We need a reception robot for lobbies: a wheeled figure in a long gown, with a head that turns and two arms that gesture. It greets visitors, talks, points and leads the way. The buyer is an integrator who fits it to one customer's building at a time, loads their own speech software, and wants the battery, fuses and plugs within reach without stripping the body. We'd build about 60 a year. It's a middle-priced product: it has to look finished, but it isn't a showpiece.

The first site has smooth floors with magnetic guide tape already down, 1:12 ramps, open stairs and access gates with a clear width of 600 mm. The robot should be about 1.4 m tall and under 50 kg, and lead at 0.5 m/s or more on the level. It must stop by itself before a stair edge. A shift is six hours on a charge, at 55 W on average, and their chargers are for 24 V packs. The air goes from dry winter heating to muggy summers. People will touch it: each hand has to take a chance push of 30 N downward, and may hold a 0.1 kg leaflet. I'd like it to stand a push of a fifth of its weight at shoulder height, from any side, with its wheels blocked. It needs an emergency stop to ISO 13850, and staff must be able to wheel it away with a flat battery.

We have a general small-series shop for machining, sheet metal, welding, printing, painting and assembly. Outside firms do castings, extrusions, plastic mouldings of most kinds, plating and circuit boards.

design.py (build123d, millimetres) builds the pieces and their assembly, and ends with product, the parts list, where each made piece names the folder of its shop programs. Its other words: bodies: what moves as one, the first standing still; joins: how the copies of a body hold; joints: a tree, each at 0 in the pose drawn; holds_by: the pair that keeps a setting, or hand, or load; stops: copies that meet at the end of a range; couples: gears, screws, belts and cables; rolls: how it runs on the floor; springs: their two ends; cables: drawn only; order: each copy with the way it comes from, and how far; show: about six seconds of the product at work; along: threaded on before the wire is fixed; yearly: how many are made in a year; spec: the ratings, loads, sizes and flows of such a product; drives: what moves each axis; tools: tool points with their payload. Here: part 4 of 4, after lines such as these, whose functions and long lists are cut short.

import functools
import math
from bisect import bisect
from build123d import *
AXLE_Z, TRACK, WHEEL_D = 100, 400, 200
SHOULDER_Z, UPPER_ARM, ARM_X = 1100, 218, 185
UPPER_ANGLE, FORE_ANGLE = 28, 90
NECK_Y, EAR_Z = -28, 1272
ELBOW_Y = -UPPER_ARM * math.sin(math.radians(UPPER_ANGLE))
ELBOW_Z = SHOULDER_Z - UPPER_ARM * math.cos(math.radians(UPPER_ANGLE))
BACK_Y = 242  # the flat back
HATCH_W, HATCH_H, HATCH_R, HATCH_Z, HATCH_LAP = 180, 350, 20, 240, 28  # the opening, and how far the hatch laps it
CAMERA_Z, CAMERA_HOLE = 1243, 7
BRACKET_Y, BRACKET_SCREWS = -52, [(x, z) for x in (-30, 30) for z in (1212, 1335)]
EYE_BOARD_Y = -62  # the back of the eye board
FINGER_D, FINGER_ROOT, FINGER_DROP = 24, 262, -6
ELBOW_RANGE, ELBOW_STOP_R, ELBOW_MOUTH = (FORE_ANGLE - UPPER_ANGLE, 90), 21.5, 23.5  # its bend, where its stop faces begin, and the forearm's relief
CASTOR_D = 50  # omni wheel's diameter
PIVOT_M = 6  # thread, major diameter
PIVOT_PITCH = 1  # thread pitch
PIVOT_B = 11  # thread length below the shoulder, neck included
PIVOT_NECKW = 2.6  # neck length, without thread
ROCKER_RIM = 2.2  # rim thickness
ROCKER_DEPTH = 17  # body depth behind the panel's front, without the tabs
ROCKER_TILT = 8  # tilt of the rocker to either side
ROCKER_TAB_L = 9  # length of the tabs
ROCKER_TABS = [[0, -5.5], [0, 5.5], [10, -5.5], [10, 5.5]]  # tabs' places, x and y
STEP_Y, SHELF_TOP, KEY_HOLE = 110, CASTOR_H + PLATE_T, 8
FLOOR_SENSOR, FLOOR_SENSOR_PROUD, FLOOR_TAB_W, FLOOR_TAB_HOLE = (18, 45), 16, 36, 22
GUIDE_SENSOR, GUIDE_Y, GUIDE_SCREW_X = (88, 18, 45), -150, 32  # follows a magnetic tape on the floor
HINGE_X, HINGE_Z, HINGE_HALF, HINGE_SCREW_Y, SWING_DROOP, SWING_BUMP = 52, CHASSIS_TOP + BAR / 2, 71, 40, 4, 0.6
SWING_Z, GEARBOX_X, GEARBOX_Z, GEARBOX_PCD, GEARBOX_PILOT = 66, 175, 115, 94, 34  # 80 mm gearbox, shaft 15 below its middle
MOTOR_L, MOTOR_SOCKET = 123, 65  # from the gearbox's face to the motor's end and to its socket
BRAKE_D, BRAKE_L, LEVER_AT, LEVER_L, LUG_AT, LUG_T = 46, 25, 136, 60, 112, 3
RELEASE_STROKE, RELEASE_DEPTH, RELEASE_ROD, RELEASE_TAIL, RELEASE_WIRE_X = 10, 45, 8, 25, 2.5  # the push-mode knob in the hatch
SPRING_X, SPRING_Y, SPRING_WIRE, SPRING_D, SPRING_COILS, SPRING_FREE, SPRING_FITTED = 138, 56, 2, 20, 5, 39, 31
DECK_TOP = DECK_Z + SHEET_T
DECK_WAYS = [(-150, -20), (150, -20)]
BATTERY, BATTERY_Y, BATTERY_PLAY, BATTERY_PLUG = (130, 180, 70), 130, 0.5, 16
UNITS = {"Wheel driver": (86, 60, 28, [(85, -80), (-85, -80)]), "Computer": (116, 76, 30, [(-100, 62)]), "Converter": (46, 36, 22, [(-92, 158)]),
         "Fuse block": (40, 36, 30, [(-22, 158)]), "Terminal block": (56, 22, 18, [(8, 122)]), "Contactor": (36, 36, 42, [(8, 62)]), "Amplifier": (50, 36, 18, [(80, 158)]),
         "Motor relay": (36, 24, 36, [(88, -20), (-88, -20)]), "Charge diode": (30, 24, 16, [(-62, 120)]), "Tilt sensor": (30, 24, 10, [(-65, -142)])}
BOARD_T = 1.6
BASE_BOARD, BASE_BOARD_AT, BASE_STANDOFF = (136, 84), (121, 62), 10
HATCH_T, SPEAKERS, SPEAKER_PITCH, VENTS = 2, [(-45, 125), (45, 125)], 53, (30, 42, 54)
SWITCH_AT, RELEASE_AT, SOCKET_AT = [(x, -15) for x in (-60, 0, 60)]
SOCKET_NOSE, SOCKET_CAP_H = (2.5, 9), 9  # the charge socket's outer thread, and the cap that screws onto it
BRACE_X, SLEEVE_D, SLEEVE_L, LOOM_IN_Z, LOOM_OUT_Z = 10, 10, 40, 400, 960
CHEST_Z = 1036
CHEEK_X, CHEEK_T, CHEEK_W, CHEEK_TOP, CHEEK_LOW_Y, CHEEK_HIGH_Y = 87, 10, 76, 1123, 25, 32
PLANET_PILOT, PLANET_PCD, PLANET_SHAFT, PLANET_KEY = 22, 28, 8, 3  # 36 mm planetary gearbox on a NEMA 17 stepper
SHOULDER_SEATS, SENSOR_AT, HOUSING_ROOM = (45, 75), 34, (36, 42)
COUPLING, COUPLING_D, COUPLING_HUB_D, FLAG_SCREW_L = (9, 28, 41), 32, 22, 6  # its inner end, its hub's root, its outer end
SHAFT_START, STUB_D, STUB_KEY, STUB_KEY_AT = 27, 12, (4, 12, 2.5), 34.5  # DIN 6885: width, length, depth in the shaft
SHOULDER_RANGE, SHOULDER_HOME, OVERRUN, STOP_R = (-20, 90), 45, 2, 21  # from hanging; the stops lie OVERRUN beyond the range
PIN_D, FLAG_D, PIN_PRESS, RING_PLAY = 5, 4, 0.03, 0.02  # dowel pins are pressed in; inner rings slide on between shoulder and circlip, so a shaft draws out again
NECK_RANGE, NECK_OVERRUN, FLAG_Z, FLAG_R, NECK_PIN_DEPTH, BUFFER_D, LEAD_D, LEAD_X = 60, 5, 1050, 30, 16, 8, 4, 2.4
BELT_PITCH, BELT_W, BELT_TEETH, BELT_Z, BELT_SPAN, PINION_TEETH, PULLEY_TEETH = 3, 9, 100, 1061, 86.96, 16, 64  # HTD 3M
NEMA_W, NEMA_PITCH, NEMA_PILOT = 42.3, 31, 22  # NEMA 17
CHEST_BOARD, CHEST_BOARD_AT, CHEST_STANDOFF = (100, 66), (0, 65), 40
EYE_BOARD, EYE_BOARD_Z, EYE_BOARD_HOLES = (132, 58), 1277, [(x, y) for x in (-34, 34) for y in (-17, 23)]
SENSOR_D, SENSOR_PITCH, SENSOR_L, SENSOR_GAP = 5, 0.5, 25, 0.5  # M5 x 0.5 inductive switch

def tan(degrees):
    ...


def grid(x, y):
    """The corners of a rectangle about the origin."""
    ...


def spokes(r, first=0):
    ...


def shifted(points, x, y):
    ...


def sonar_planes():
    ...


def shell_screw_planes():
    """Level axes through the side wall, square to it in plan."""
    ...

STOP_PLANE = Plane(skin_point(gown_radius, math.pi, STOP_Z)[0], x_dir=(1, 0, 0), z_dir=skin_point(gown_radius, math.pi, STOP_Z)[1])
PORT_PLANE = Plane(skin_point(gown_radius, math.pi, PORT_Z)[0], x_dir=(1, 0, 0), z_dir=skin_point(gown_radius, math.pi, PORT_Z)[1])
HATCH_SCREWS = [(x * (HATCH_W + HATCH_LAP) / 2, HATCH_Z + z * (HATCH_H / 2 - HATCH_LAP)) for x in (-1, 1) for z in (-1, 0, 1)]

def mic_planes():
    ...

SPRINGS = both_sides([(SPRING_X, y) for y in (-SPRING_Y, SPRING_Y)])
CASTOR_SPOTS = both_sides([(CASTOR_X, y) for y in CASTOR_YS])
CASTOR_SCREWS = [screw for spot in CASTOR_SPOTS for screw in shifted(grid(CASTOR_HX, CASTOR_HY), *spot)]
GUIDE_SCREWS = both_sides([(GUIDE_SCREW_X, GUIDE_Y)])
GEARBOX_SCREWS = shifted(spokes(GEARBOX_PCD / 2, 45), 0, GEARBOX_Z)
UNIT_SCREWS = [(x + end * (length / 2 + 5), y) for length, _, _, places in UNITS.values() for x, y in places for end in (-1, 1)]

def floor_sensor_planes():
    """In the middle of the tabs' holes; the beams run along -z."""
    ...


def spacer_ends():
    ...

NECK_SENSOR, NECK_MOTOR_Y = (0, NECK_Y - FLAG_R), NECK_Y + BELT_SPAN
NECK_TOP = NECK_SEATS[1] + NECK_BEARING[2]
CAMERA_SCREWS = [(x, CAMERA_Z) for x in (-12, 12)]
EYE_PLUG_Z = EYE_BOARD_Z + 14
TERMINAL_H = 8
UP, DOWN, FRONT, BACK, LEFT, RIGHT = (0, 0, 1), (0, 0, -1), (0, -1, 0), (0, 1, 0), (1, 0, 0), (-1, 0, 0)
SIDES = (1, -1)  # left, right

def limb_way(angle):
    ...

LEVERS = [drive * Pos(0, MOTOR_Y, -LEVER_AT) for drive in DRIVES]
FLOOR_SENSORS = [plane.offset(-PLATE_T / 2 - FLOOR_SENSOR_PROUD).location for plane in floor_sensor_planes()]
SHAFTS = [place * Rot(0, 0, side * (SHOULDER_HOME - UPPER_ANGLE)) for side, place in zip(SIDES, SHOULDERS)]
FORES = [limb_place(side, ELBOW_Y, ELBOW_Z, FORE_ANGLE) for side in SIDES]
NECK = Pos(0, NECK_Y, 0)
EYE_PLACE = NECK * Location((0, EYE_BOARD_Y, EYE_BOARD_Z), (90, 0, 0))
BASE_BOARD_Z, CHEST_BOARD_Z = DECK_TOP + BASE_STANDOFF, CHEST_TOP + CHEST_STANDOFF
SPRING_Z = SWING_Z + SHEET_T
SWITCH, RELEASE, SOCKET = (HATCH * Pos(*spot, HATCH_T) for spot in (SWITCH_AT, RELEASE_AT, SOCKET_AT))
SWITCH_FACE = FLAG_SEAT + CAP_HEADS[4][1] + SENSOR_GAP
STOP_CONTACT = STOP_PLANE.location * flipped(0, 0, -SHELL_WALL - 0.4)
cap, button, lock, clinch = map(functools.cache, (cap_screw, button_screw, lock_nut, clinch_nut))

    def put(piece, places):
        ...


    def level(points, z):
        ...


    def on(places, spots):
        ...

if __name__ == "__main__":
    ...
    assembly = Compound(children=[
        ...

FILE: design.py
        *put(button(3, 6), on([EYE_PLACE], level(EYE_BOARD_HOLES, BOARD_T))),  # Eye board screw
    ])


# ================================================================ wiring, all
FLOOR_NAMES = [f"{side} {place}" for side in ("left", "right") for place in ("toe", "side")]
# Sockets on the base and chest boards: where each stands on its board.
BASE_PLUGS = {**{f"sonar {k + 1}": (18 * k - 36, -35) for k in range(5)}, "left drive": (-36, 35), "right drive": (-18, 35), "computer": (0, 35), "chest": (18, 35), "eyes": (36, 35),
              "supply": (-60, 18), "coil": (-60, 0), "stop": (-60, -16), "charger": (51, 35), "left brake": (-8, -24), "right brake": (-26, -24),
              **{name: (60, 13 * k - 22) for k, name in enumerate(FLOOR_NAMES)}}
CHEST_PLUGS = {"left motor": (23, -25), "right motor": (-23, -25), "neck motor": (-26, 27), "neck home": (-8, 27), "link": (7, 27), "supply": (22, 27),
               "left home": (43, -6), "right home": (-43, -6)}
PLUG_H = 7


def cable(d, finish, *corners, radius=None):
    """A cable along straight runs, with a bend of 3.4 diameters, or the radius given, at each corner. A corner is a point on the frame, or (body, point)."""
    corners = [c if len(tuple(c)) == 2 else ("frame", c) for c in corners]
    points = [Vector(p) for _, p in corners]
    ways = [(b - a).normalized() for a, b in zip(points, points[1:])]
    stops = [(corners[0][0], points[0], ways[0])]
    for (body, _), point, before, after in zip(corners[1:], points[1:], ways, ways[1:]):
        back = (radius or 3.4 * d) * tan(before.get_angle(after) / 2)
        stops += [(body, point - before * back, before), (body, point + after * back, after)] if back > 0.5 else [(body, point, after)]
    stops.append((corners[-1][0], points[-1], ways[-1]))
    return {"d": d, "finish": finish, "through": [[body, [round(v, 2) for v in point], [round(v, 4) for v in way]] for body, point, way in stops]}


def terminal(name, along, copy=0):
    x, y = UNITS[name][3][copy]
    return x + along, y, DECK_TOP + UNITS[name][2] + TERMINAL_H


def base_plug(name):
    return *shifted([BASE_PLUGS[name]], *BASE_BOARD_AT)[0], BASE_BOARD_Z + BOARD_T + PLUG_H


def chest_plug(name):
    return *shifted([CHEST_PLUGS[name]], *CHEST_BOARD_AT)[0], CHEST_BOARD_Z + BOARD_T + PLUG_H


def rising(point, z):
    return point, (*point[:2], z)


def falling(point, z):
    return (*point[:2], z), point


def hop(d, finish, start, end, z, *by):
    """From one socket up to height z, past the corners named, and down into another."""
    return cable(d, finish, *rising(start, z), *[(*p, z) for p in by], *falling(end, z))


def up_column(d, finish, start, x, top, plug):
    """From the deck up the inside of the column, out under the chest and round its plate to the chest board."""
    y, beside = NECK_Y - 9, (68 + x, 70)
    return cable(d, finish, *rising(start, LOOM_IN_Z), (x, 20, LOOM_IN_Z), (x, y, LOOM_IN_Z), (x, y, LOOM_OUT_Z), (x, 22, LOOM_OUT_Z), (*beside, LOOM_OUT_Z + 20),
                 (*beside, top), *falling(chest_plug(plug), top))


def down_neck(d, start, x, end):
    """From the head down the neck's shaft and the column, which give it 750 mm to twist in. Its plug at the head's end passes through the shaft."""
    low = LOOM_IN_Z + 6
    return cable(d, "black rubber", ("head", start), ("head", (x, NECK_Y, start[2])), ("head", (x, NECK_Y, 1150)), (x, NECK_Y, 900), (x, NECK_Y, low), (x, 22, low), *falling(end, low))


def on_hatch(spot, depth):
    return -spot[0], BACK_Y - depth, HATCH_Z + spot[1]


def from_hatch(d, finish, start, y, z, end):
    """Up behind the deck in a loop, which lets the hatch come away by 200 before its plugs are pulled."""
    return cable(d, finish, start, (start[0], y, start[2]), (start[0], y, z), *falling(end, z))


def floor_lead(k, name):
    """From a floor sensor's tail up in front of the deck, and back over it to the base board."""
    tail, bend = ((FLOOR_SENSORS[k] * Pos(0, 0, FLOOR_SENSOR[1] + more)).position for more in (0, 15))
    side, z = math.copysign(1, tail.X), 416 + 4.5 * k
    riser = (side * (125 + 12 * (k % 2)), -182)
    return cable(3.5, GREY, tail, bend, (bend.X, bend.Y, 150), (*riser, 200), (*riser, z), (base_plug(name)[0] - 12 * k, -60, z), *falling(base_plug(name), z))


def drive_leads(k, name, side):
    """A gearmotor's cable, the lead of its brake and release switch, and its release cable, whose loop lets the hatch come away."""
    swing, x, top, eye = f"{name} swing", side * (GEARBOX_X - MOTOR_SOCKET), GEARBOX_Z + 46, GEARBOX_Z + LEVER_L
    lug, way, slot = side * (GEARBOX_X - LUG_AT), DECK_WAYS[1 - k], (side * 8, -80)
    tail, foot = (on_hatch((side * RELEASE_WIRE_X, RELEASE_AT[1]), depth - HATCH_T) for depth in (RELEASE_TAIL, RELEASE_DEPTH))
    loop = [(foot[0], 160, foot[2]), (-side * 80, 160, foot[2]), (-side * 80, 80, 205 + 10 * k), (side * 98, 80, eye + 10 * k), (swing, (side * 98, 0, eye))]
    return [cable(7, BLACK, (swing, (x, 4, top)), (swing, (x, 4, 215)), (*way, 245), (*way, 375), *falling(terminal("Motor relay", side * 11, k), 375)),
            cable(4, GREY, (swing, (x, -7, top)), (swing, (x, -7, 195)), (*slot, 215), (*slot, 380 + 9 * k), (50, -45, 380 + 9 * k), *falling(base_plug(f"{name} brake"), 380 + 9 * k)),
            cable(4.5, BLACK, foot, *loop, (swing, (lug, 0, eye)), radius=30),
            cable(1.5, "steel", ("release knob", tail), *loop, (f"{name} lever", (side * (GEARBOX_X - LEVER_AT), 0, eye)), radius=30)]


BLACK, RED, GREY = "black rubber", "red plastic", "grey plastic"
HATCH_LOOM_Y = 198
switch_tabs = [(SWITCH * Pos(*tab, -ROCKER_DEPTH - ROCKER_TAB_L)).position for tab in ROCKER_TABS[1::2]]
battery_plug = (-8, BATTERY_Y + BATTERY[1] / 2 + 7, SHELF_TOP + BATTERY_PLUG)
cap_stud = (SOCKET * Pos(-2, 0, SOCKET_NOSE[0] + SOCKET_CAP_H + 2.5)).position
camera_back = NECK_Y + BRACKET_Y
switch_end = SWITCH_FACE + SENSOR_L
stop_lead = [(STOP_CONTACT * Pos(0, 0, z)).position for z in (43, 70)]
neck_switch_z = FLAG_Z - FLAG_D / 2 - SENSOR_GAP - SENSOR_L
wiring = [
    cable(7, RED, battery_plug, (-80, *battery_plug[1:]), (-80, battery_plug[1], 150), (-80, 210, 200), (-80, 210, 422), *falling(terminal("Fuse block", -4), 422)),
    from_hatch(4, RED, tuple(switch_tabs[1]), HATCH_LOOM_Y, 407, terminal("Fuse block", 13)),
    from_hatch(4, RED, tuple(switch_tabs[0]), HATCH_LOOM_Y, 399, terminal("Terminal block", 22)),
    hop(4, BLACK, terminal("Fuse block", 5), terminal("Terminal block", 13), 370),
    from_hatch(5, BLACK, on_hatch((SOCKET_AT[0] - 2, SOCKET_AT[1]), 14), HATCH_LOOM_Y, 432, terminal("Charge diode", -7)),
    hop(5, BLACK, terminal("Charge diode", 7), terminal("Fuse block", -13), 393),
    cable(1.5, "steel", cap_stud, cap_stud + Vector(15, 0, 0), cap_stud + Vector(15, -6, -45), (cap_stud.X - 2, BACK_Y + HATCH_T + 1, cap_stud.Z - 45), (cap_stud.X - 2, BACK_Y + HATCH_T + 1, cap_stud.Z - 9.5)),  # the cap's chain
    from_hatch(2.5, GREY, on_hatch((SOCKET_AT[0] + 3, SOCKET_AT[1]), 14), HATCH_LOOM_Y, 472, base_plug("charger")),
    hop(6, RED, terminal("Terminal block", 3), terminal("Contactor", 1), 385),
    hop(4, RED, terminal("Terminal block", -7), base_plug("supply"), 365),
    hop(4, RED, terminal("Terminal block", -20), terminal("Converter", 15), 365),
    hop(4, RED, terminal("Converter", -15), terminal("Computer", -20), 365),
    hop(4, RED, terminal("Converter", 0), terminal("Amplifier", -18), 383, (-20, 146)),
    hop(6, RED, terminal("Contactor", 8), terminal("Wheel driver", -30), 385),
    hop(6, RED, terminal("Contactor", -13), terminal("Wheel driver", 30, 1), 385),
    hop(3, GREY, base_plug("coil"), terminal("Contactor", 14), 365),
    hop(3, GREY, terminal("Contactor", 14), terminal("Motor relay", -13), 374),
    hop(3, GREY, terminal("Motor relay", -8), terminal("Motor relay", 13, 1), 395, (45, 10), (-45, 10)),
    *[hop(6, BLACK, terminal("Motor relay", 0, k), terminal("Wheel driver", side * 24, k), 362) for k, side in enumerate(SIDES)],
    cable(3.5, BLACK, *stop_lead, (0, stop_lead[1].Y, 440), *falling(base_plug("stop"), 440)),
    hop(3.5, GREY, base_plug("left drive"), terminal("Wheel driver", 0), 360),
    hop(3.5, GREY, base_plug("right drive"), terminal("Wheel driver", 0, 1), 370, (50, 15), (-60, 15)),
    hop(3.5, GREY, base_plug("computer"), terminal("Computer", 20), 378),
    hop(3, GREY, terminal("Computer", 5), terminal("Amplifier", -6), 391),
    *[from_hatch(3, BLACK, on_hatch(spot, 33), 188, z, terminal("Amplifier", along)) for spot, along, z in zip(SPEAKERS, (18, 6), (455, 462))],
    *[lead for k, (name, side) in enumerate(zip(("left", "right"), SIDES)) for lead in drive_leads(k, name, side)],
    *[cable(3.5, GREY, plane.offset(-22).origin, plane.offset(-50).origin, (*tuple(plane.offset(-50).origin)[:2], 392 + 4 * k), (base_plug(f"sonar {k + 1}")[0], -120, 392 + 4 * k), *falling(base_plug(f"sonar {k + 1}"), 392 + 4 * k))
      for k, plane in enumerate(sonar_planes())],
    *[floor_lead(k, name) for k, name in enumerate(FLOOR_NAMES)],
    hop(3.5, GREY, terminal("Tilt sensor", 0), terminal("Computer", -52), 385, (-120, -50)),
    cable(3.5, GREY, (-20, GUIDE_Y - GUIDE_SENSOR[1] / 2, 55), (-20, -220, 55), (-20, -220, 95), (-20, -185, 130), (-20, -185, 412), *falling(terminal("Computer", -40), 412)),
    up_column(5, RED, terminal("Contactor", -6), -6.9, 1122, "supply"),
    up_column(4, GREY, base_plug("chest"), 6.9, 1134, "link"),
    down_neck(LEAD_D, (-LEAD_X, camera_back, CAMERA_Z), -LEAD_X, terminal("Computer", 45)),
    down_neck(LEAD_D, (LEAD_X, NECK_Y + EYE_BOARD_Y + PLUG_H, EYE_PLUG_Z), LEAD_X, base_plug("eyes")),
    *[cable(3, BLACK, *[("head", p) for p in ((NECK * place * Pos(0, 0, -10)).position, (NECK * place * Pos(0, 0, -28)).position, (side * 10, NECK_Y - 12, 1320), (side * 10, NECK_Y - 12, CAMERA_Z + side * 4.5), (side * 3, camera_back + 15, CAMERA_Z + side * 4.5), (side * 3, camera_back, CAMERA_Z + side * 4.5))])
      for side, place in zip(SIDES, mic_planes())],
    *[cable(4, BLACK, (side * (CHEEK_X - 64), NEMA_W / 2 + 5, SHOULDER_Z + 4), *falling(chest_plug(f"{name} motor"), SHOULDER_Z + 4)) for name, side in zip(("left", "right"), SIDES)],
    *[cable(2.5, GREY, (side * (CHEEK_X + SENSOR_AT), switch_end, SHOULDER_Z), (side * (CHEEK_X + SENSOR_AT), 59, SHOULDER_Z), *falling(chest_plug(f"{name} home"), SHOULDER_Z)) for name, side in zip(("left", "right"), SIDES)],
    cable(3.5, BLACK, (-NEMA_W / 2 - 5, NECK_MOTOR_Y, CHEST_Z - 35), (-45, NECK_MOTOR_Y, CHEST_Z - 35), (-66, 72, CHEST_Z - 35), (-66, 72, 1118), *falling(chest_plug("neck motor"), 1118)),
    cable(2.5, GREY, (*NECK_SENSOR, neck_switch_z), (*NECK_SENSOR, 995), (-45, NECK_SENSOR[1], 995), (-73, 54, 995), (-73, 54, 1125), *falling(chest_plug("neck home"), 1125)),
]


# ================================================================ product
def made(material, finish, *names, **more):
    return {name: {"folder": name.lower().replace(" ", "_"), "material": material, "finish": finish, **more} for name in names}


def standard(size, *names, **more):
    return {name: {"bought": size, **more} for name in names}


def bought(name, material, finish, grams, *threads, **more):
    return {"bought": name, "material": material, "finish": finish, "grams": grams, **({"threads": list(threads)} if threads else {}), **more}


def thread(male, d, pitch, start, end):
    return {"male": male, "d": d, "pitch": pitch, "from": list(start), "to": list(end)}


def tapped(d, pitch, points, z0, z1):
    return [thread(False, d, pitch, (x, y, z0), (x, y, z1)) for x, y in points]


def brass_standoff(length):
    return bought(f"male-female hexagon standoff M3 x {length} + 6", "brass", "brass", 0.2 * length, thread(True, 3, 0.5, (0, 0, 0), (0, 0, -6)), *tapped(3, 0.5, [(0, 0)], length, length - 6))


def each(name, count, first=0):
    return [f"{name}-{first + k + 1}" for k in range(count)]


def of(k, **counts):
    """The copies on side k (0 left, 1 right) of pieces that both sides have, by their number on a side."""
    return [copy for name, count in counts.items() for copy in each(name.replace("_", " "), count, k * count)]


def step(copies, way=None, travel=30, **more):
    return {"put": [copies] if isinstance(copies, str) else copies, **({"from": [round(v, 5) for v in way], "travel": travel} if way is not None else {}), **more}


def group(name, way, travel, *steps):
    return [{"group": name, "steps": list(steps)}, step("@" + name, way, travel)]


def hinge(name, on, moves, at, axis, span=None, **more):
    return {"name": name, "type": "hinge", "on": on, "moves": moves, "at": list(at), "axis": list(axis), **({"range": list(span)} if span else {}), **more}


WHITE, BLUE, FRAME = "white paint", "#1596ea paint", "dark grey paint"
GEARMOTOR = "brushless DC gear motor 24 V 60 W 3000 rpm with Hall sensors, 80 mm gearbox 50:1, shaft 15, spring-applied brake 0.1 N m 24 V 4 W with release lever and microswitch"
PULL_KNOB = "locking pull knob M16 x 1, stroke 10, with two Bowden cables"
SHOULDER_MOTOR = "geared stepper motor 42 mm with encoder, planetary 27:1, 24 V 1.3 A, 5 N m at its keyed output shaft 8"
NECK_MOTOR = "NEMA 17 stepper motor 24 V 1.3 A 0.4 N m, 40 long, with a socket and a D shaft 5"
CASTOR = "omni wheel castor, top plate 62 x 40, double-row wheel 50 x 28 with rubber rollers, 30 kg"
ROCKER = "rectangular rocker switch 32 x 25, cut-out 30.2 x 22.2, 2-pole, 16 A"
STOP = "emergency stop button 22 mm, 40 head, twist release, 1 NC"
HOME_SWITCH = bought("inductive proximity switch M5 x 0.5 x 25, 5 to 30 V", "stainless steel", "steel", 5, thread(True, SENSOR_D, 0.5, (0, 0, 0), (0, 0, SENSOR_L)))
NAMES = ("left", "right")
ELBOW_SWEEP = ELBOW_RANGE[1] - ELBOW_RANGE[0]
LEVER_RATIO = math.degrees(1 / LEVER_L)

bodies, joints, joins, stops, drives, drive_steps, shoulder_groups, housing_steps, arm_steps = {"frame": []}, [], [], [], [], [], [], [], []

for k, (name, side) in enumerate(zip(NAMES, SIDES)):
    n, Name, out, inward = k + 1, name.title(), (side, 0, 0), (-side, 0, 0)
    bodies[f"{name} swing"] = of(k, Swing_plate=1, Pivot_bush=2, Gearmotor=1, Gearmotor_screw=4)
    bodies[f"{name} lever"] = of(k, Brake_lever=1)
    bodies[f"{name} wheel"] = of(k, Gearmotor_shaft=1, Wheel_key=1, Wheel_hub=1, Hub_washer=1, Hub_screw=1, Wheel=1, Wheel_screw=4)
    bodies[f"{name} upper arm"] = [f"{Name} upper arm-1", *of(k, Shoulder_motor_shaft=1, Slip_coupling=1, Coupling_screw=1, Shoulder_key=1, Shoulder_shaft=1, Shoulder_inner_ring=2,
                                                              Shoulder_shaft_clip=1, Upper_spar=1, Spar_screw=4, Upper_arm_screw=2, Shoulder_cap=1, Friction_bush=2)]
    bodies[f"{name} forearm"] = [f"{Name} forearm-1", f"{Name} hand-1", *of(k, Forearm_spar=1, Forearm_screw=2, Elbow_pin=1, Pressure_washer=1, Disc_spring=3, Elbow_nut=1, Elbow_cap=2)]
    joints += [
        hinge(f"{name} suspension", "frame", f"{name} swing", (side * HINGE_X, 0, HINGE_Z), (0, -side, 0), (-SWING_DROOP, SWING_BUMP)),
        hinge(f"{name} brake release", f"{name} swing", f"{name} lever", LEVERS[k].position, (0, side, 0), (0, RELEASE_STROKE * LEVER_RATIO)),
        hinge(f"{name} wheel", f"{name} swing", f"{name} wheel", (side * TRACK / 2, 0, AXLE_Z), LEFT),
        # The controller's range; the pin in the shaft's slot stops the arm 2 degrees beyond it, before the hand can reach the gown.
        hinge(f"{name} shoulder", "frame", f"{name} upper arm", (side * ARM_X, 0, SHOULDER_Z), RIGHT, [a - UPPER_ANGLE for a in SHOULDER_RANGE]),
        hinge(f"{name} elbow", f"{name} upper arm", f"{name} forearm", (side * ARM_X, ELBOW_Y, ELBOW_Z), RIGHT, (0, ELBOW_SWEEP),
              holds_by=[f"Friction bush-{2 * k + 1}", f"Forearm spar-{n}"])]
    stops += [{"joint": f"{name} suspension", "at": at, "between": [f"Swing plate-{n}", f"{piece}-{2 * n}"]} for at, piece in ((-SWING_DROOP, "Spring post"), (SWING_BUMP, "Spring cap"))]
    stops += [{"joint": f"{name} elbow", "at": at, "between": [f"Forearm spar-{n}", f"{Name} upper arm-1"]} for at in (0, ELBOW_SWEEP)]
    # A wheel's motor gives 0.191 N m (60 W at 3,000 rpm): 9.5 N m at 50:1, and 7 after the gearbox's losses.
    # A shoulder holds 2.1 N m at most with its payload; speeding up adds 0.2 N m.
    drives += [{"joint": f"{name} wheel", "by": of(k, Gearmotor=1, Gearmotor_shaft=1), "rated": 7, "peak": 9.5, "speed": 360, "brake": True},
               {"joint": f"{name} shoulder", "by": of(k, Shoulder_motor=1, Shoulder_motor_shaft=1), "rated": 3, "peak": 5, "speed": 45}]
    joins += [[bush, f"Swing plate-{n}", "press"] for bush in of(k, Pivot_bush=2)]
    joins += [[f"Shoulder stop pin-{n}", f"Shoulder housing-{n}", "press"], [f"Arch liner-{n}", "Base shell-1", "glue"]]
    joins += [[cap, f"{Name} forearm-1", "snap"] for cap in of(k, Elbow_cap=2)]
    joins += [[f"Shoulder cap-{n}", f"{Name} upper arm-1", "snap"], [f"{Name} hand-1", f"{Name} forearm-1", "glue"], [f"Ear cap-{n}", "Face shell-1", "snap"],
              [f"{Name} eye-1", "Visor-1", "glue"], [f"Microphone-{n}", "Face shell-1", "snap"]]
    drive_steps += group(f"{name} drive", UP, 140,
                         step(f"Swing plate-{n}"), *[step(f"Pivot bush-{2 * k + 1 + i}", (0, -side * s, 0), 10) for i, s in enumerate(SIDES)],
                         step(of(k, Gearmotor=1, Gearmotor_shaft=1, Brake_lever=1), inward, 60), step(of(k, Gearmotor_screw=4), out), step(f"Wheel key-{n}", (0, side, 0), 10),
                         step(f"Wheel hub-{n}", out, 40), step(f"Hub washer-{n}", out), step(f"Hub screw-{n}", out), step(f"Wheel-{n}", out, 60), step(of(k, Wheel_screw=4), out))
    drive_steps += [step(f"Pivot screw-{2 * k + 1 + i}", (0, side * s, 0), 20) for i, s in enumerate(SIDES)]
    shoulder_groups += group(f"{name} shoulder drive", out, 100, step(f"Cheek-{n}"), step(of(k, Shoulder_motor=1, Shoulder_motor_shaft=1), inward), step(of(k, Shoulder_motor_screw=4), out))
    flag = Plane(SHAFTS[k]).y_dir
    rings = [[f"Shoulder {ring} ring-{2 * k + 1 + i}" for ring in ("outer", "inner")] for i in (0, 1)]
    housing_steps += group(f"{name} shoulder bearing", out, 110,
                           step(f"Shoulder housing-{n}"), step(rings[0], out, 70), step(f"Shoulder spacer-{n}", out, 60), step(rings[1], out), step(f"Shoulder bore clip-{n}", out),
                           step(f"Shoulder stop pin-{n}", out), step(f"Shoulder shaft-{n}", out, 100), step(f"Shoulder shaft clip-{n}", inward, 45),
                           step(f"Shoulder key-{n}", path=[[round(v, 3) for v in flag * -5], [-side * 40, 0, 0]]),
                           *group(f"{name} coupling", inward, 40, step(f"Slip coupling-{n}"), step(f"Coupling screw-{n}", flag, 10)))
    housing_steps += [step(of(k, Housing_screw=4), out, 100), step(f"Shoulder home switch-{n}", BACK, 15), step(f"Home switch nut-{n}", BACK, 20),
                      step(f"{Name} shoulder cup-1", out, 90), step(f"Cup washer-{n}", UP), step(f"Cup screw-{n}", UP)]
    arm_steps += group(f"{name} upper arm", out, 90,
                       step(f"{Name} upper arm-1"), step(f"Upper spar-{n}", limb_way(UPPER_ANGLE), 290), step(of(k, Upper_arm_screw=2), out, 50),
                       step(f"Friction bush-{2 * k + 1}", inward, 40), step(f"Friction bush-{2 * k + 2}", out, 40))
    arm_steps += [step(of(k, Spar_screw=4), out, 60), step(f"Shoulder cap-{n}", out)]
    arm_steps += group(f"{name} forearm", limb_way(FORE_ANGLE + ELBOW_SWEEP / 2), 80,
                       step(f"{Name} forearm-1"), step(f"Forearm spar-{n}", -limb_way(FORE_ANGLE), 210), step(of(k, Forearm_screw=2), limb_way(FORE_ANGLE - 90)),
                       step(f"{Name} hand-1", limb_way(FORE_ANGLE)))
    arm_steps += [step(f"Elbow pin-{n}", inward, 60), step(f"Pressure washer-{n}", out, 40), *[step(disc, out, 40) for disc in of(k, Disc_spring=3)], step(f"Elbow nut-{n}", out, 40),
                  step(f"Elbow cap-{2 * k + 1}", out), step(f"Elbow cap-{2 * k + 2}", inward, 15)]

CASTOR_NAMES = [f"{name} {end}" for name in NAMES for end in ("front", "rear")]
castor_steps = [step(each("Castor nut", len(CASTOR_SCREWS)), UP)]
joins += [[nut, "Chassis plate-1", "press"] for nut in each("Castor nut", len(CASTOR_SCREWS))]
for k, (name, (x, y)) in enumerate(zip(CASTOR_NAMES, CASTOR_SPOTS)):
    bodies[f"{name} castor wheel"] = of(k, Castor_wheel=1)
    joints += [hinge(f"{name} castor", "frame", f"{name} castor wheel", (x, y, CASTOR_D / 2), LEFT)]
    castor_steps += [step(of(k, Castor_fork=1, Castor_wheel=1), DOWN, 40), step(of(k, Castor_screw=4), DOWN, 80)]

sensor_steps = []
for k, plane in enumerate(floor_sensor_planes()):
    sensor_steps += group(f"{FLOOR_NAMES[k]} sensor", -plane.z_dir, 35, step(f"Floor sensor-{k + 1}"), step(f"Floor sensor nut-{2 * k + 1}", -plane.z_dir, 20))
    sensor_steps += [step(f"Floor sensor nut-{2 * k + 2}", plane.z_dir, 28)]

bodies["head"] = ["Neck shaft-1", "Neck shaft clip-1", *each("Neck inner ring", 2), "Neck pulley-1", "Pulley screw-1", "Home flag-1", "Lead bush-1", "Head bracket-1", *each("Head screw", 4), "Face shell-1",
                  *each("Head insert", 8), *each("Face screw", 4), "Head back-1", *each("Head back screw", 4), "Visor-1", "Left eye-1", "Right eye-1", *each("Ear cap", 2), *each("Microphone", 2), "Camera-1",
                  *each("Camera screw", 2), *each("Eye standoff", 4), "Eye board-1", *each("Eye board screw", 4)]
bodies["rocker"] = ["Switch rocker-1"]
bodies["release knob"] = ["Release knob-1"]
bodies["neck rotor"] = ["Neck motor shaft-1", "Neck pinion-1", "Pinion screw-1"]

product = {
    "name": "Reception robot",
    "yearly": 60,
    "pieces": {
        **made("PA6", WHITE, "Base shell", "Gown"),
        **made("resin", WHITE, "Collar lining", "Pendant", "Face shell", "Head back"),
        **made("resin", "#a3aec6 paint", "Neck surround"),
        **made("resin", "black paint", "Visor"),
        **made("resin", "#ffcc00 paint", "Stop plate"),
        **made("resin", "#22a5ff plastic", "Left eye", "Right eye", "Chest oval"),
        **made("PA12", WHITE, "Left upper arm", "Right upper arm", "Left forearm", "Right forearm", "Left hand", "Right hand", "Left shoulder cup", "Right shoulder cup", "Arch liner", "Port ring", "Port cap"),
        **made("PA12", BLUE, "Ear cap", "Shoulder cap", "Elbow cap"),
        **made("mild steel S235", FRAME, "Chassis plate", "Swing plate", "Battery tray", "Battery gate", "Deck", "Column", "Column foot", "Column cap"),
        **made("mild steel S235", "zinc steel", "Shell insert", "Shell angle", "Chest plate", "Neck plate", "Pressure washer"),
        **made("free-cutting steel 11SMnPb30", "zinc steel", "Wheel hub", "Elbow pin"),
        **made("steel C45", "blackened steel", "Shoulder shaft", "Neck shaft"),
        **made("aluminium 6061-T6", "aluminium", "Hinge bar", "Post", "Spring post", "Spring cap", "Shell spacer", "Cheek", "Shoulder housing", "Shoulder spacer", "Neck housing", "Neck spacer", "Upper spar", "Forearm spar"),
        **made("aluminium 5052-H32", "aluminium", "Head bracket"),
        **made("aluminium 5052-H32", WHITE, "Hatch"),
        **made("PA6", "white plastic", "Friction bush"),
        **made("spring steel", "blackened steel", "Spring"),
        **made("foam", "black rubber", "Battery pad"),
        **made("foam", "white plastic", "Skirt gasket"),
        **made("FR4", "green", "Base board", "Chest board", "Eye board"),
        # Screws in tapped holes on the chassis, in the drives and in the arms are set with medium threadlocker.
        **standard("ISO4762 M3x8", "Neck motor screw"), **standard("ISO4762 M3x10", "Shoulder motor screw", "Forearm screw", "Head back screw"),
        **standard("ISO4762 M4x6", "Coupling screw"), **standard("ISO4762 M4x12", "Spar screw", "Neck housing screw"), **standard("ISO4762 M4x16", "Housing screw"),
        **standard("ISO4762 M5x12", "Gearmotor screw", "Hub screw", "Wheel screw"), **standard("ISO4762 M5x16", "Cheek screw"),
        **standard("ISO4762 M6x16", "Hinge bar screw"), **standard("ISO4762 M6x55", "Brace screw"), **standard("ISO4762 M6x75", "Spring screw"),
        **standard("ISO4762 M8x12", "Foot screw"), **standard("ISO4762 M8x16", "Post screw"),
        **standard("ISO7380 M3x6", "Unit screw", "Base board screw", "Chest board screw", "Eye board screw"),
        **standard("ISO7380 M3x8", "Surround screw", "Camera screw", "Face screw"), **standard("ISO7380 M3x10", "Speaker screw"),
        **standard("ISO7380 M4x8", "Gate screw"), **standard("ISO7380 M4x10", "Upper arm screw", "Head screw", "Cup screw", "Guide sensor screw"), **standard("ISO7380 M4x12", "Neck plate screw"),
        **standard("ISO7380 M5x12", "Hatch screw"), **standard("ISO7380 M5x16", "Tray screw"),
        **standard("ISO7380 M6x10", "Castor screw", "Chest screw"), **standard("ISO7380 M6x12", "Angle screw"),
        **standard("ISO7380 M6x65", "Shell screw", finish="blackened steel"), **standard("ISO7089 M6", "Shell washer", "Angle washer", finish="blackened steel"), **standard("ISO7089 M4", "Cup washer"),
        **standard("ISO4026 M3x4", "Pinion screw"), **standard("ISO4026 M4x6", "Pulley screw"),
        **standard("ISO10511 M3", "Speaker nut"), **standard("ISO7040 M5", "Tray nut"), **standard("ISO7040 M6", "Spring nut", "Brace nut", "Elbow nut"),
        **standard("CLINCH M4", "Gate nut"), **standard("CLINCH M6", "Castor nut", "Shell nut", "Angle nut"), **standard("INSERT M3x6", "Head insert"),
        **standard("ISO4035 M5x0.5", "Home switch nut"), **standard("ISO2338 4x28", "Home flag"),
        "Shoulder stop pin": bought("hardened dowel pin 5 m6 x 20, steel, ISO 8734", "hardened steel, 60 HRC", "ground steel", 3.08),
        "Neck stop pin": bought("hardened dowel pin 5 m6 x 30, steel, ISO 8734", "hardened steel, 60 HRC", "ground steel", 4.62),
        **standard("BEARING 6002", "Shoulder outer ring", "Shoulder inner ring"), **standard("BEARING 6004", "Neck outer ring", "Neck inner ring"),
        "Hub washer": bought("shaft end washer 5.3 x 22 x 3", "steel", "zinc steel", 8.4),
        "Brace sleeve": bought("steel distance sleeve 10 x 6.4, 40 long", "steel", "zinc steel", 14.5),
        "Disc spring": bought("disc spring DIN 2093 A, 12.5 x 6.2 x 0.7, 660 N", "spring steel", "blackened steel", 0.5, flexible=True),
        "Shoulder shaft clip": bought("shaft circlip DIN 471 15 x 1", "spring steel", "blackened steel", 0.7, flexible=True),
        "Shoulder bore clip": bought("bore circlip DIN 472 32 x 1.2", "spring steel", "blackened steel", 2.2, flexible=True),
        "Neck shaft clip": bought("shaft circlip DIN 471 20 x 1.2", "spring steel", "blackened steel", 1.3, flexible=True),
        "Neck bore clip": bought("bore circlip DIN 472 42 x 1.75", "spring steel", "blackened steel", 5.4, flexible=True),
        "Pivot screw": bought("shoulder screw 8 x 10, M6, ISO 7379, 12.9", "alloy steel 12.9", "blackened steel", 11.1, thread(True, PIVOT_M, PIVOT_PITCH, (0, 0, -PIVOT_NECKW), (0, 0, -PIVOT_B))),
        "Pivot bush": bought("flanged plain bush 8 x 10 x 5.5, flange 15, plastic", "filled pa6 with solid lubricant", "dark grey plastic", 0.37),
        "Wheel key": bought("parallel key DIN 6885 A 5 x 5 x 25", "steel", "steel", 4.7), "Shoulder key": bought("parallel key DIN 6885 A 4 x 4 x 12", "steel", "steel", 1.4),
        "Base standoff": brass_standoff(BASE_STANDOFF), "Chest standoff": brass_standoff(CHEST_STANDOFF), "Eye standoff": brass_standoff(BRACKET_Y - EYE_BOARD_Y),
        "Column grommet": bought("rubber grommet for a 25 mm hole, 25 x 19, 2 mm panel", "rubber", "black rubber", 2.99, flexible=True),
        "Deck grommet": bought("rubber grommet for a 12 mm hole, 12 x 8, 3 mm panel", "rubber", "black rubber", 1.03, flexible=True),
        "Buffer": bought("rubber sleeve 4.8 x 8, 10 long", "rubber", "black rubber", 0.4),
        "Lead bush": bought("slit rubber bush with a collar, for a 12 mm hole and two leads of 4", "rubber", "black rubber", 1.6),
        "Castor fork": bought(CASTOR, "zinc steel", "zinc steel", 92), "Castor wheel": bought(CASTOR, "rubber", "grey", 50),
        "Wheel": bought("drive wheel 200 x 40, rubber tread on an aluminium centre, 4 holes on 44", "rubber", "black rubber", 950),
        "Gearmotor": bought(GEARMOTOR, "aluminium", "black paint", 2400, *tapped(5, 0.8, shifted(GEARBOX_SCREWS, 0, -AXLE_Z), 0, -12)),
        "Gearmotor shaft": bought(GEARMOTOR, "steel", "steel", 105, *tapped(5, 0.8, [(0, 0)], 32, 20)),
        "Brake lever": bought(GEARMOTOR, "steel", "zinc steel", 22),
        "Release bush": bought(PULL_KNOB, "brass", "steel", 60, thread(True, 16, 1, (0, 0, 0), (0, 0, -10))), "Release knob": bought(PULL_KNOB, "PA6", "yellow plastic", 20),
        "Shoulder motor": bought(SHOULDER_MOTOR, "steel", "black paint", 500, *tapped(3, 0.5, spokes(PLANET_PCD / 2, 45), 0, -7)),
        "Shoulder motor shaft": bought(SHOULDER_MOTOR, "steel", "steel", 14),
        "Slip coupling": bought("friction slip coupling with an elastomer spider, 32 x 32, keyed bores 8 and 12, set to 5 N m", "steel", "blackened steel", 110,
                                thread(False, 4, 0.7, (0, STUB_D / 2, SENSOR_AT), (0, COUPLING_HUB_D / 2, SENSOR_AT))),
        "Neck motor": bought(NECK_MOTOR, "steel", "black paint", 276, *tapped(3, 0.5, grid(NEMA_PITCH, NEMA_PITCH), 0, -4.5)),
        "Neck motor shaft": bought(NECK_MOTOR, "steel", "steel", 5),
        "Neck pulley": bought("flanged pulley with a hub, HTD 3M, 64 teeth for a belt 9 wide, bore 20", "aluminium", "aluminium", 99, thread(False, 4, 0.7, (0, -10, 11.4), (0, -16, 11.4))),
        "Neck pinion": bought("flanged pulley with a hub, HTD 3M, 16 teeth for a belt 9 wide, bore 5", "aluminium", "aluminium", 7, thread(False, 3, 0.5, (0, -2.5, 9.9), (0, -6, 9.9))),
        "Belt": bought("timing belt HTD 3M, 9 wide, endless, 300 long", "rubber", "black rubber", 7, flexible=True),
        "Shoulder home switch": HOME_SWITCH, "Neck home switch": HOME_SWITCH,
        "Battery": bought("lithium-ion battery pack 24 V 15 Ah with protection board and thermistor", "ABS", "#2050b0 plastic", 2700),
        "Wheel driver": bought("brushless motor driver 24 V 8 A with Hall inputs", "aluminium", "black paint", 180),
        "Computer": bought("embedded computer, quad-core 1.8 GHz, 2 GB, with wireless, 12 V 10 W", "aluminium", "aluminium", 330),
        "Converter": bought("DC converter 24 V to 12 V 5 A", "aluminium", "aluminium", 70),
        "Fuse block": bought("fuse block with a 20 A main fuse and a 5 A charging fuse", "PA6", "black plastic", 50),
        "Terminal block": bought("fused distribution block, 2 poles, 30 A, with blade fuses of 10 A, 5 A and 2 A", "PA6", "grey plastic", 45),
        "Contactor": bought("DC contactor, coil 24 V 2 W, contacts 30 A", "PA6", "black plastic", 90),
        "Motor relay": bought("relay module, bare coil 24 V 0.9 W, 2 make contacts 16 A, with through terminals for the third phase and the Hall leads", "PA6", "black plastic", 45),
        "Charge diode": bought("blocking diode module, ideal diode 60 V 10 A, with through terminals for the minus", "aluminium", "black paint", 25),
        "Tilt sensor": bought("inertial sensor with tilt output, 6 axes, 5 V, USB", "aluminium", "black paint", 20),
        "Floor sensor": bought("laser proximity switch with background suppression M18 x 1 x 45, class 1, 10 to 30 V 20 mA, NPN, 1 ms, range 30 to 250", "PA6", "yellow plastic", 25,
                               thread(True, FLOOR_SENSOR[0], 1, (0, 0, 0), (0, 0, FLOOR_SENSOR[1] - 1))),
        "Floor sensor nut": bought("panel nut M18 x 1", "PA6", "black plastic", 1.1, *tapped(FLOOR_SENSOR[0], 1, [(0, 0)], 0, 4)),
        "Guide sensor": bought("magnetic tape guide sensor, 8 points, 5 V, USB", "aluminium", "black paint", 110, *tapped(4, 0.7, [(x, 0) for x, _ in GUIDE_SCREWS], 0, -8)),
        "Amplifier": bought("stereo amplifier 12 V, 2 x 5 W", "aluminium", "black paint", 45),
        "Speaker": bought("loudspeaker 8 ohm 5 W in a square frame 66, holes on 53", "steel", "black paint", 130),
        "Sonar": bought("ultrasonic range sensor 40 kHz 5 V, closed, in a barbed rubber sleeve for a 17 mm hole", "rubber", "black plastic", 12),
        "Microphone": bought("electret microphone in a barbed rubber holder for a 16 mm hole", "rubber", "black plastic", 4),
        "Camera": bought("USB camera module 2 MP, 32 x 32, cone lens, with two microphone inputs", "FR4", "black plastic", 20, *tapped(3, 0.5, [(x, 0) for x, _ in CAMERA_SCREWS], 0, 6)),
        "Stop button": bought(STOP, "PA6", "red plastic", 35, thread(True, 22, 1.5, (0, 0, 0), (0, 0, -14))),
        "Stop contact": bought("contact block 1 NC 6 A with its mounting nut, for a 22 mm stop button", "PA6", "black plastic", 25, *tapped(22, 1.5, [(0, 0)], 0, 11)),
        "Main switch": bought(ROCKER, "pa66", "black plastic", 11.6), "Switch rocker": bought(ROCKER, "pa66", "black plastic", 3.9),
        "Charge socket": bought("GX 16 panel socket, 3 pins, 7 A", "zinc", "steel", 12, thread(True, 16, 1, (0, 0, 0), (0, 0, -9.5)), thread(True, 16, 1, *[(0, 0, z) for z in SOCKET_NOSE])),
        "Socket cap": bought("screw cap M16 x 1 for a GX 16 panel socket, with seal and chain", "zinc", "steel", 9, *tapped(16, 1, [(0, 0)], 1 + SOCKET_NOSE[0] - SOCKET_NOSE[1], 0)),
        "Socket nut": bought("panel nut M16 x 1", "brass", "steel", 3, *tapped(16, 1, [(0, 0)], 0, 3)),
    },
    "bodies": bodies,
    "joins": [
        *joins,
        ["Column-1", "Column foot-1", "weld"], ["Column-1", "Column cap-1", "weld"],  # MIG fillets, in a fixture
        *[[copy, "Base shell-1", "snap"] for copy in each("Sonar", 5)], ["Main switch-1", "Hatch-1", "snap"], ["Port cap-1", "Port ring-1", "snap"],
        *[[copy, panel + "-1", "snap"] for panel in ("Deck", "Column") for copy in each(panel + " grommet", 2)],
        # Nylon is bonded with primer and toughened methacrylate; the lining's open front lets it follow the rim. The foam is self-adhesive.
        *[[copy, "Base shell-1", "glue"] for copy in [*each("Shell spacer", 4), *each("Shell insert", len(HATCH_SCREWS)), "Skirt gasket-1"]],
        *[[copy, "Gown-1", "glue"] for copy in ("Pendant-1", "Collar lining-1", "Stop plate-1", "Port ring-1")],
        ["Chest oval-1", "Pendant-1", "glue"], *[[copy, "Face shell-1", "glue"] for copy in ["Visor-1", *each("Head insert", 8)]],  # resin doesn't melt, so the inserts are set in epoxy
        *[[f"Battery pad-{k + 1}", seat, "glue"] for k, seat in enumerate(["Battery tray-1"] * 3 + ["Battery gate-1"])],
        *[[nut, "Deck-1", "press"] for nut in each("Angle nut", 4)], *[[nut, "Battery tray-1", "press"] for nut in each("Gate nut", 2)],
        *[[nut, angle, "press"] for nut, angle in zip(each("Shell nut", 4), each("Shell angle", 4))],
        ["Home flag-1", "Neck shaft-1", "press"], ["Lead bush-1", "Neck shaft-1", "press"], ["Neck stop pin-1", "Neck housing-1", "press"], ["Buffer-1", "Neck stop pin-1", "press"],
    ],
    "joints": [*joints,
               hinge("neck", "frame", "head", (0, NECK_Y, NECK_TOP), UP, (-NECK_RANGE, NECK_RANGE)),  # the controller's range; the head bracket meets the buffer 5 degrees beyond it
               hinge("neck rotor", "frame", "neck rotor", (0, NECK_MOTOR_Y, BELT_Z), UP),
               hinge("main switch", "frame", "rocker", (SWITCH * Pos(0, 0, ROCKER_RIM / 2)).position, UP, (0, 2 * ROCKER_TILT)),
               {"name": "push mode", "type": "slide", "on": "frame", "moves": "release knob", "at": list(RELEASE.position), "axis": list(BACK), "range": [0, RELEASE_STROKE],
                "holds_by": ["Release bush-1", "Release knob-1"]}],
    "stops": stops,
    "couples": [{"follows": "neck rotor", "drive": "neck", "between": ["Neck pinion-1", "Neck pulley-1"], "belt": "Belt-1"},
                *[{"follows": f"{name} brake release", "drive": "push mode", "ratio": LEVER_RATIO, "cable": True} for name in NAMES]],
    "drives": [*drives, {"joint": "neck", "by": ["Neck motor-1", "Neck motor shaft-1"], "rated": 1, "peak": 1.5, "speed": 60}],
    "springs": [{"copy": f"Spring-{k + 1}", "from": [f"{NAMES[k // 2]} swing", [x, y, SPRING_Z]], "to": ["frame", [x, y, SPRING_Z + SPRING_FITTED]]} for k, (x, y) in enumerate(SPRINGS)],
    "rolls": {"along": list(FRONT), "wheels": [["left wheel", "Wheel-1"], ["right wheel", "Wheel-2"], *[[f"{name} castor", f"Castor wheel-{k + 1}"] for k, name in enumerate(CASTOR_NAMES)]]},
    # The hands are open and rigid: they point the way, and hold a leaflet at most.
    "tools": [{"on": f"{name.title()} hand-1", "at": list((place * Pos(FINGER_ROOT, -28 * side, 10)).position), "payload_kg": 0.1} for name, side, place in zip(NAMES, SIDES, FORES)],
    # Rails
    #   battery, 24 V 15 Ah, 14 A peak: pack > 20 A fuse > main switch, both poles side by side > terminal block, in 2.5 mm2.
    #   charging, 29.4 V 2.5 A: capped socket > blocking diode > 5 A fuse > pack, so the socket's pins are dead without the charger.
    #   motors, 24 V 10 A: terminal block, 10 A fuse > contactor > both wheel drivers (3.8 A each, 1.5 mm2) and the chest board (2 A, 1 mm2, up the column, with a 3 A fuse of its own).
    #   logic, 24 V 0.7 A: terminal block, 2 A fuse > base board, which feeds three coils, both brakes and the floor sensors, and makes 5 V 1 A for itself, the sonars and the eyes;
    #   the chest board makes its own 5 V.
    #   12 V 5 A: terminal block, 5 A fuse > converter > computer and amplifier.
    # Each power lead carries plus and minus; the switch has the plus alone, and the minus runs from the fuse block to the terminal block.
    # Loads and inputs
    #   gearmotors: phases and Hall sensors in one cable from each wheel driver, through its motor relay; the drivers take speed and direction from the base board.
    #   brakes: coil and release switch in a lead of their own to the base board, which lets them close whenever the robot stands.
    #   shoulder and neck steppers: A4988 modules with heat sinks on the chest board; the shoulders' encoders share their motors' cables; three home switches go to the chest board.
    #   five sonars, four floor sensors and the eye board: base board. Guide sensor, tilt sensor, camera and both microphones: USB to the computer. Speakers: amplifier.
    #   Computer, base and chest boards: serial links; 10 k in the chest board's input keep the link from feeding it while its rail is off. The robot turns on the spot and never reverses.
    #   stop button: its closed contact, in line with both release switches, feeds the contactor, the motor relays and the brakes, so it cuts all five drives and leaves the computer running. There are no fans.
    #   charging socket: the charger's plug ties its third pin to minus, which the base board reads through a diode, 4.7 k and a 5.1 V clamp. It then lets all five coils drop,
    #   as it does when a floor sensor loses the floor; after that, staff wheel the robot back from the edge.
    # Plugs: on each board, a lead fits only sockets that have its supply on the same pins
    #   base board: supply VH 2; stop button XH 2; contactor and relay coils Micro-Fit 2; brakes Micro-Fit 4; charger's third pin PH 2; serial links PH 3;
    #   floor sensors XH 3; sonars and eyes XH 4; wheel drivers XH 5.
    #   chest board: supply VH 2; serial link PH 3; home switches XH 3; neck motor XH 4; shoulder motors XH 8.
    # Braking, whenever the motors' rail is off
    #   wheels: the motor relays part the motors from their drivers, and the brakes close, 20 ms after the signal, as an 18 V Zener diode takes the coils' current.
    #   They give 100 N at the tyres and 1.7 m/s2, or 30 N m, where the rear castors lift at 46. From 0.63 m/s the robot stands within 130 mm, the delay included,
    #   and stays: a slope of 1:12 pulls with 36 N. The controller keeps to 0.5 m/s, and to 0.3 m/s where the tilt sensor reads over 1 degree; the stop down 1:12 then takes 83 mm at a grip of 0.4.
    #   shoulders: two relays on the chest board short the steppers' windings, which gives 16 N m s at the arm. It sinks at 8 degrees a second at most.
    # Push mode
    #   The yellow knob in the hatch pulls both brakes open and locks there. It needs no current, and the levers' switches keep the drives off until it is pushed home.
    #   The spur gearboxes run backward, and about 25 N wheel the robot on the level. On a ramp it would roll off, as nothing brakes it while the knob is locked.
    # Service
    #   Battery, fuses and plugs: through the hatch, which comes right off once its plugs are pulled and the release cables unhooked. Castors, wheels, floor and guide sensors: from below.
    #   Drivers, units, base board and sonars: with the hatch off, the sonars unplugged, the arms raised and its four screws out, the base shell lifts 400 up the gown, clear of the deck.
    #   Arms: behind the blue caps; cups and bearing housings then draw out sideways. Chest board: its plugs and fuse through the port in the gown's back; the board itself and the belt's tension under the head and the neck surround.
    #   Shoulder motors and a new belt: the chest lifts out, after the head's two leads are unplugged in the head and drawn down. Camera and eye board: under the head's two shells.
    "cables": wiring,
    "order": [
        step("Chassis plate-1"), *castor_steps, *sensor_steps,
        *group("column", UP, 140, step("Column foot-1"), step("Column-1", UP), step("Column cap-1", UP)), step(each("Foot screw", 4), DOWN), step(each("Column grommet", 2), BACK),
        step(each("Hinge bar", 2), UP, 100), step(each("Hinge bar screw", 4), DOWN), step(each("Spring post", 4), UP), *drive_steps,
        step(each("Spring", 4), UP), step(each("Spring cap", 4), UP, 40), step(each("Spring screw", 4), UP, 80), step(each("Spring nut", 4), DOWN),
        step("Guide sensor-1", DOWN), step(each("Guide sensor screw", 2), UP),
        *group("tray", UP, 90, step("Battery tray-1"), step(each("Gate nut", 2), FRONT, 10), step(each("Battery pad", 2), DOWN, 90), step("Battery pad-3", DOWN, 50)),
        step(each("Tray screw", 4), UP), step(each("Tray nut", 4), DOWN),
        step(each("Post", 4), UP), step(each("Post screw", 4), DOWN),
        *group("deck", BACK, 200, step("Deck-1"), step(each("Angle nut", 4), DOWN, 10)),
        step(each("Post screw", 4, 4), UP), step(each("Brace sleeve", 2), FRONT, 50), step(each("Brace screw", 2), FRONT, 60), step(each("Brace nut", 2), BACK),
        step(each("Deck grommet", 2), UP), step([copy for name, (*_, places) in UNITS.items() for copy in each(name, len(places))], UP, 60), step(each("Unit screw", len(UNIT_SCREWS)), UP, 60),
        step(each("Base standoff", 4), UP), step("Base board-1", UP), step(each("Base board screw", 4), UP),
        *[one for k, plane in enumerate(spacer_ends()) for one in group(f"angle {k + 1}", UP, 40, step(f"Shell angle-{k + 1}"), step(f"Shell nut-{k + 1}", -plane.z_dir, 10))],
        step(each("Angle washer", 4), UP), step(each("Angle screw", 4), UP),
        *group("shell", UP, 1100,
               step("Base shell-1"), step("Skirt gasket-1", DOWN, 40), step("Arch liner-1", RIGHT), step("Arch liner-2", LEFT),
               *[step(f"Sonar-{k + 1}", plane.z_dir) for k, plane in enumerate(sonar_planes())],
               *[step(f"Shell spacer-{k + 1}", path=[[round(v, 3) for v in plane.z_dir * -60], [0, 0, -320]]) for k, plane in enumerate(spacer_ends())], step(each("Shell insert", len(HATCH_SCREWS)), FRONT)),
        *[step(f"Shell {piece}-{k + 1}", plane.z_dir, 70) for k, plane in enumerate(shell_screw_planes()) for piece in ("washer", "screw")],
        # The gown stands on a block, put in through the hatch, until both cups carry it.
        *group("gown", UP, 560,
               step("Gown-1"), step("Port ring-1", PORT_PLANE.z_dir), step("Stop plate-1", STOP_PLANE.z_dir), step("Stop button-1", STOP_PLANE.z_dir), step("Stop contact-1", -STOP_PLANE.z_dir), step("Pendant-1", FRONT), step("Chest oval-1", FRONT)),
        *group("chest", UP, 280,
               step("Chest plate-1"), step("Neck home switch-1", DOWN), step("Home switch nut-3", UP),
               step(["Neck motor-1", "Neck motor shaft-1"], DOWN), step(each("Neck motor screw", 4), UP),
               step("Neck pinion-1", UP), step("Pinion screw-1", FRONT, 10),
               *group("neck and shoulders", UP, 60,
                      step("Neck housing-1"), step(["Neck outer ring-1", "Neck inner ring-1"], UP, 50), step("Neck spacer-1", UP, 40), step(["Neck outer ring-2", "Neck inner ring-2"], UP),
                      step("Neck bore clip-1", UP), step("Neck stop pin-1", UP), step("Neck shaft-1", UP, 140), step("Neck shaft clip-1", DOWN, 100), step("Neck plate-1", DOWN, 100), step(each("Neck housing screw", 4), DOWN),
                      step("Neck pulley-1", DOWN, 40), step("Pulley screw-1", FRONT, 15), step("Home flag-1", FRONT), *shoulder_groups, step(each("Neck plate screw", 4), UP)),
               step(each("Cheek screw", 4), DOWN),
               step("Belt-1", in_place="threaded"),  # the endless belt is slipped under the shaft's end and over both pulleys, the pinion last, with the motor slid forward
               step(each("Chest standoff", 4), UP), step("Chest board-1", UP, 60), step(each("Chest board screw", 4), UP)),
        step(each("Chest screw", 4), UP, 100), *housing_steps,
        step("Collar lining-1", UP, 170), step("Neck surround-1", UP, 170), step(each("Surround screw", 3), UP), step("Buffer-1", UP), step("Lead bush-1", UP), *arm_steps,
        *group("eyes and camera", UP, 40,
               step("Head bracket-1"), step("Camera-1", FRONT), step(each("Camera screw", 2), BACK), step(each("Eye standoff", 4), FRONT),
               step("Eye board-1", FRONT, 40), step(each("Eye board screw", 4), FRONT)),
        step(each("Head screw", 4), UP, 170),
        {"group": "face", "steps": [step("Face shell-1"), step(each("Head insert", 8), BACK), step("Visor-1", path=[[0, 65, 0], [0, 0, 10], [0, 110, 0]]), step(["Left eye-1", "Right eye-1"], BACK, 50),
                                    *[step(f"Microphone-{k + 1}", Plane(place).z_dir) for k, place in enumerate(mic_planes())]]},
        step("@face", path=[[0, -2, 0], [0, 0, 6], [0, -160, 0]]), step(each("Face screw", 4), BACK, 130),
        step("Head back-1", path=[[0, 20, 0], [0, 0, 150]]), step(each("Head back screw", 4), BACK, 60), step("Ear cap-1", LEFT), step("Ear cap-2", RIGHT),
        step("Battery-1", BACK, 260), *group("gate", BACK, 80, step("Battery gate-1"), step("Battery pad-4", FRONT)), step(each("Gate screw", 2), BACK, 70),
        *group("hatch", BACK, 50,
               step("Hatch-1"), step(each("Speaker", 2), FRONT), step(each("Speaker screw", 8), BACK), step(each("Speaker nut", 8), FRONT, 40),
               step(["Main switch-1", "Switch rocker-1"], BACK, 40), step("Charge socket-1", BACK), step("Socket nut-1", FRONT), step("Socket cap-1", BACK),
               step(["Release bush-1", "Release knob-1"], BACK, 60), step("Socket nut-2", FRONT, 60)),
        step(each("Hatch screw", len(HATCH_SCREWS)), BACK), step("Port cap-1", PORT_PLANE.z_dir),
    ],
    "show": [{"move": {"main switch": 2 * ROCKER_TILT}, "seconds": 0.2}, {"light": True, "seconds": 0.2}, {"move": {"roll": 500, "left shoulder": -35, "right shoulder": -35}, "seconds": 1.6},
             {"move": {"neck": 40, "left shoulder": 35, "right shoulder": 35}, "seconds": 1.6}, {"move": {"neck": -45, "left shoulder": -20, "right shoulder": 55}, "seconds": 1.5},
             {"move": {"neck": 0, "left shoulder": 0, "right shoulder": 0}, "seconds": 1.3}],
    "spec": {"grams": 40000, "size": [None, None, 1400], "volts": 24, "watts": 55, "run_hours": 6,
             "loads": [{"on": f"{name.title()} hand-1", "newtons": 30, "way": list(DOWN)} for name in NAMES]},
}
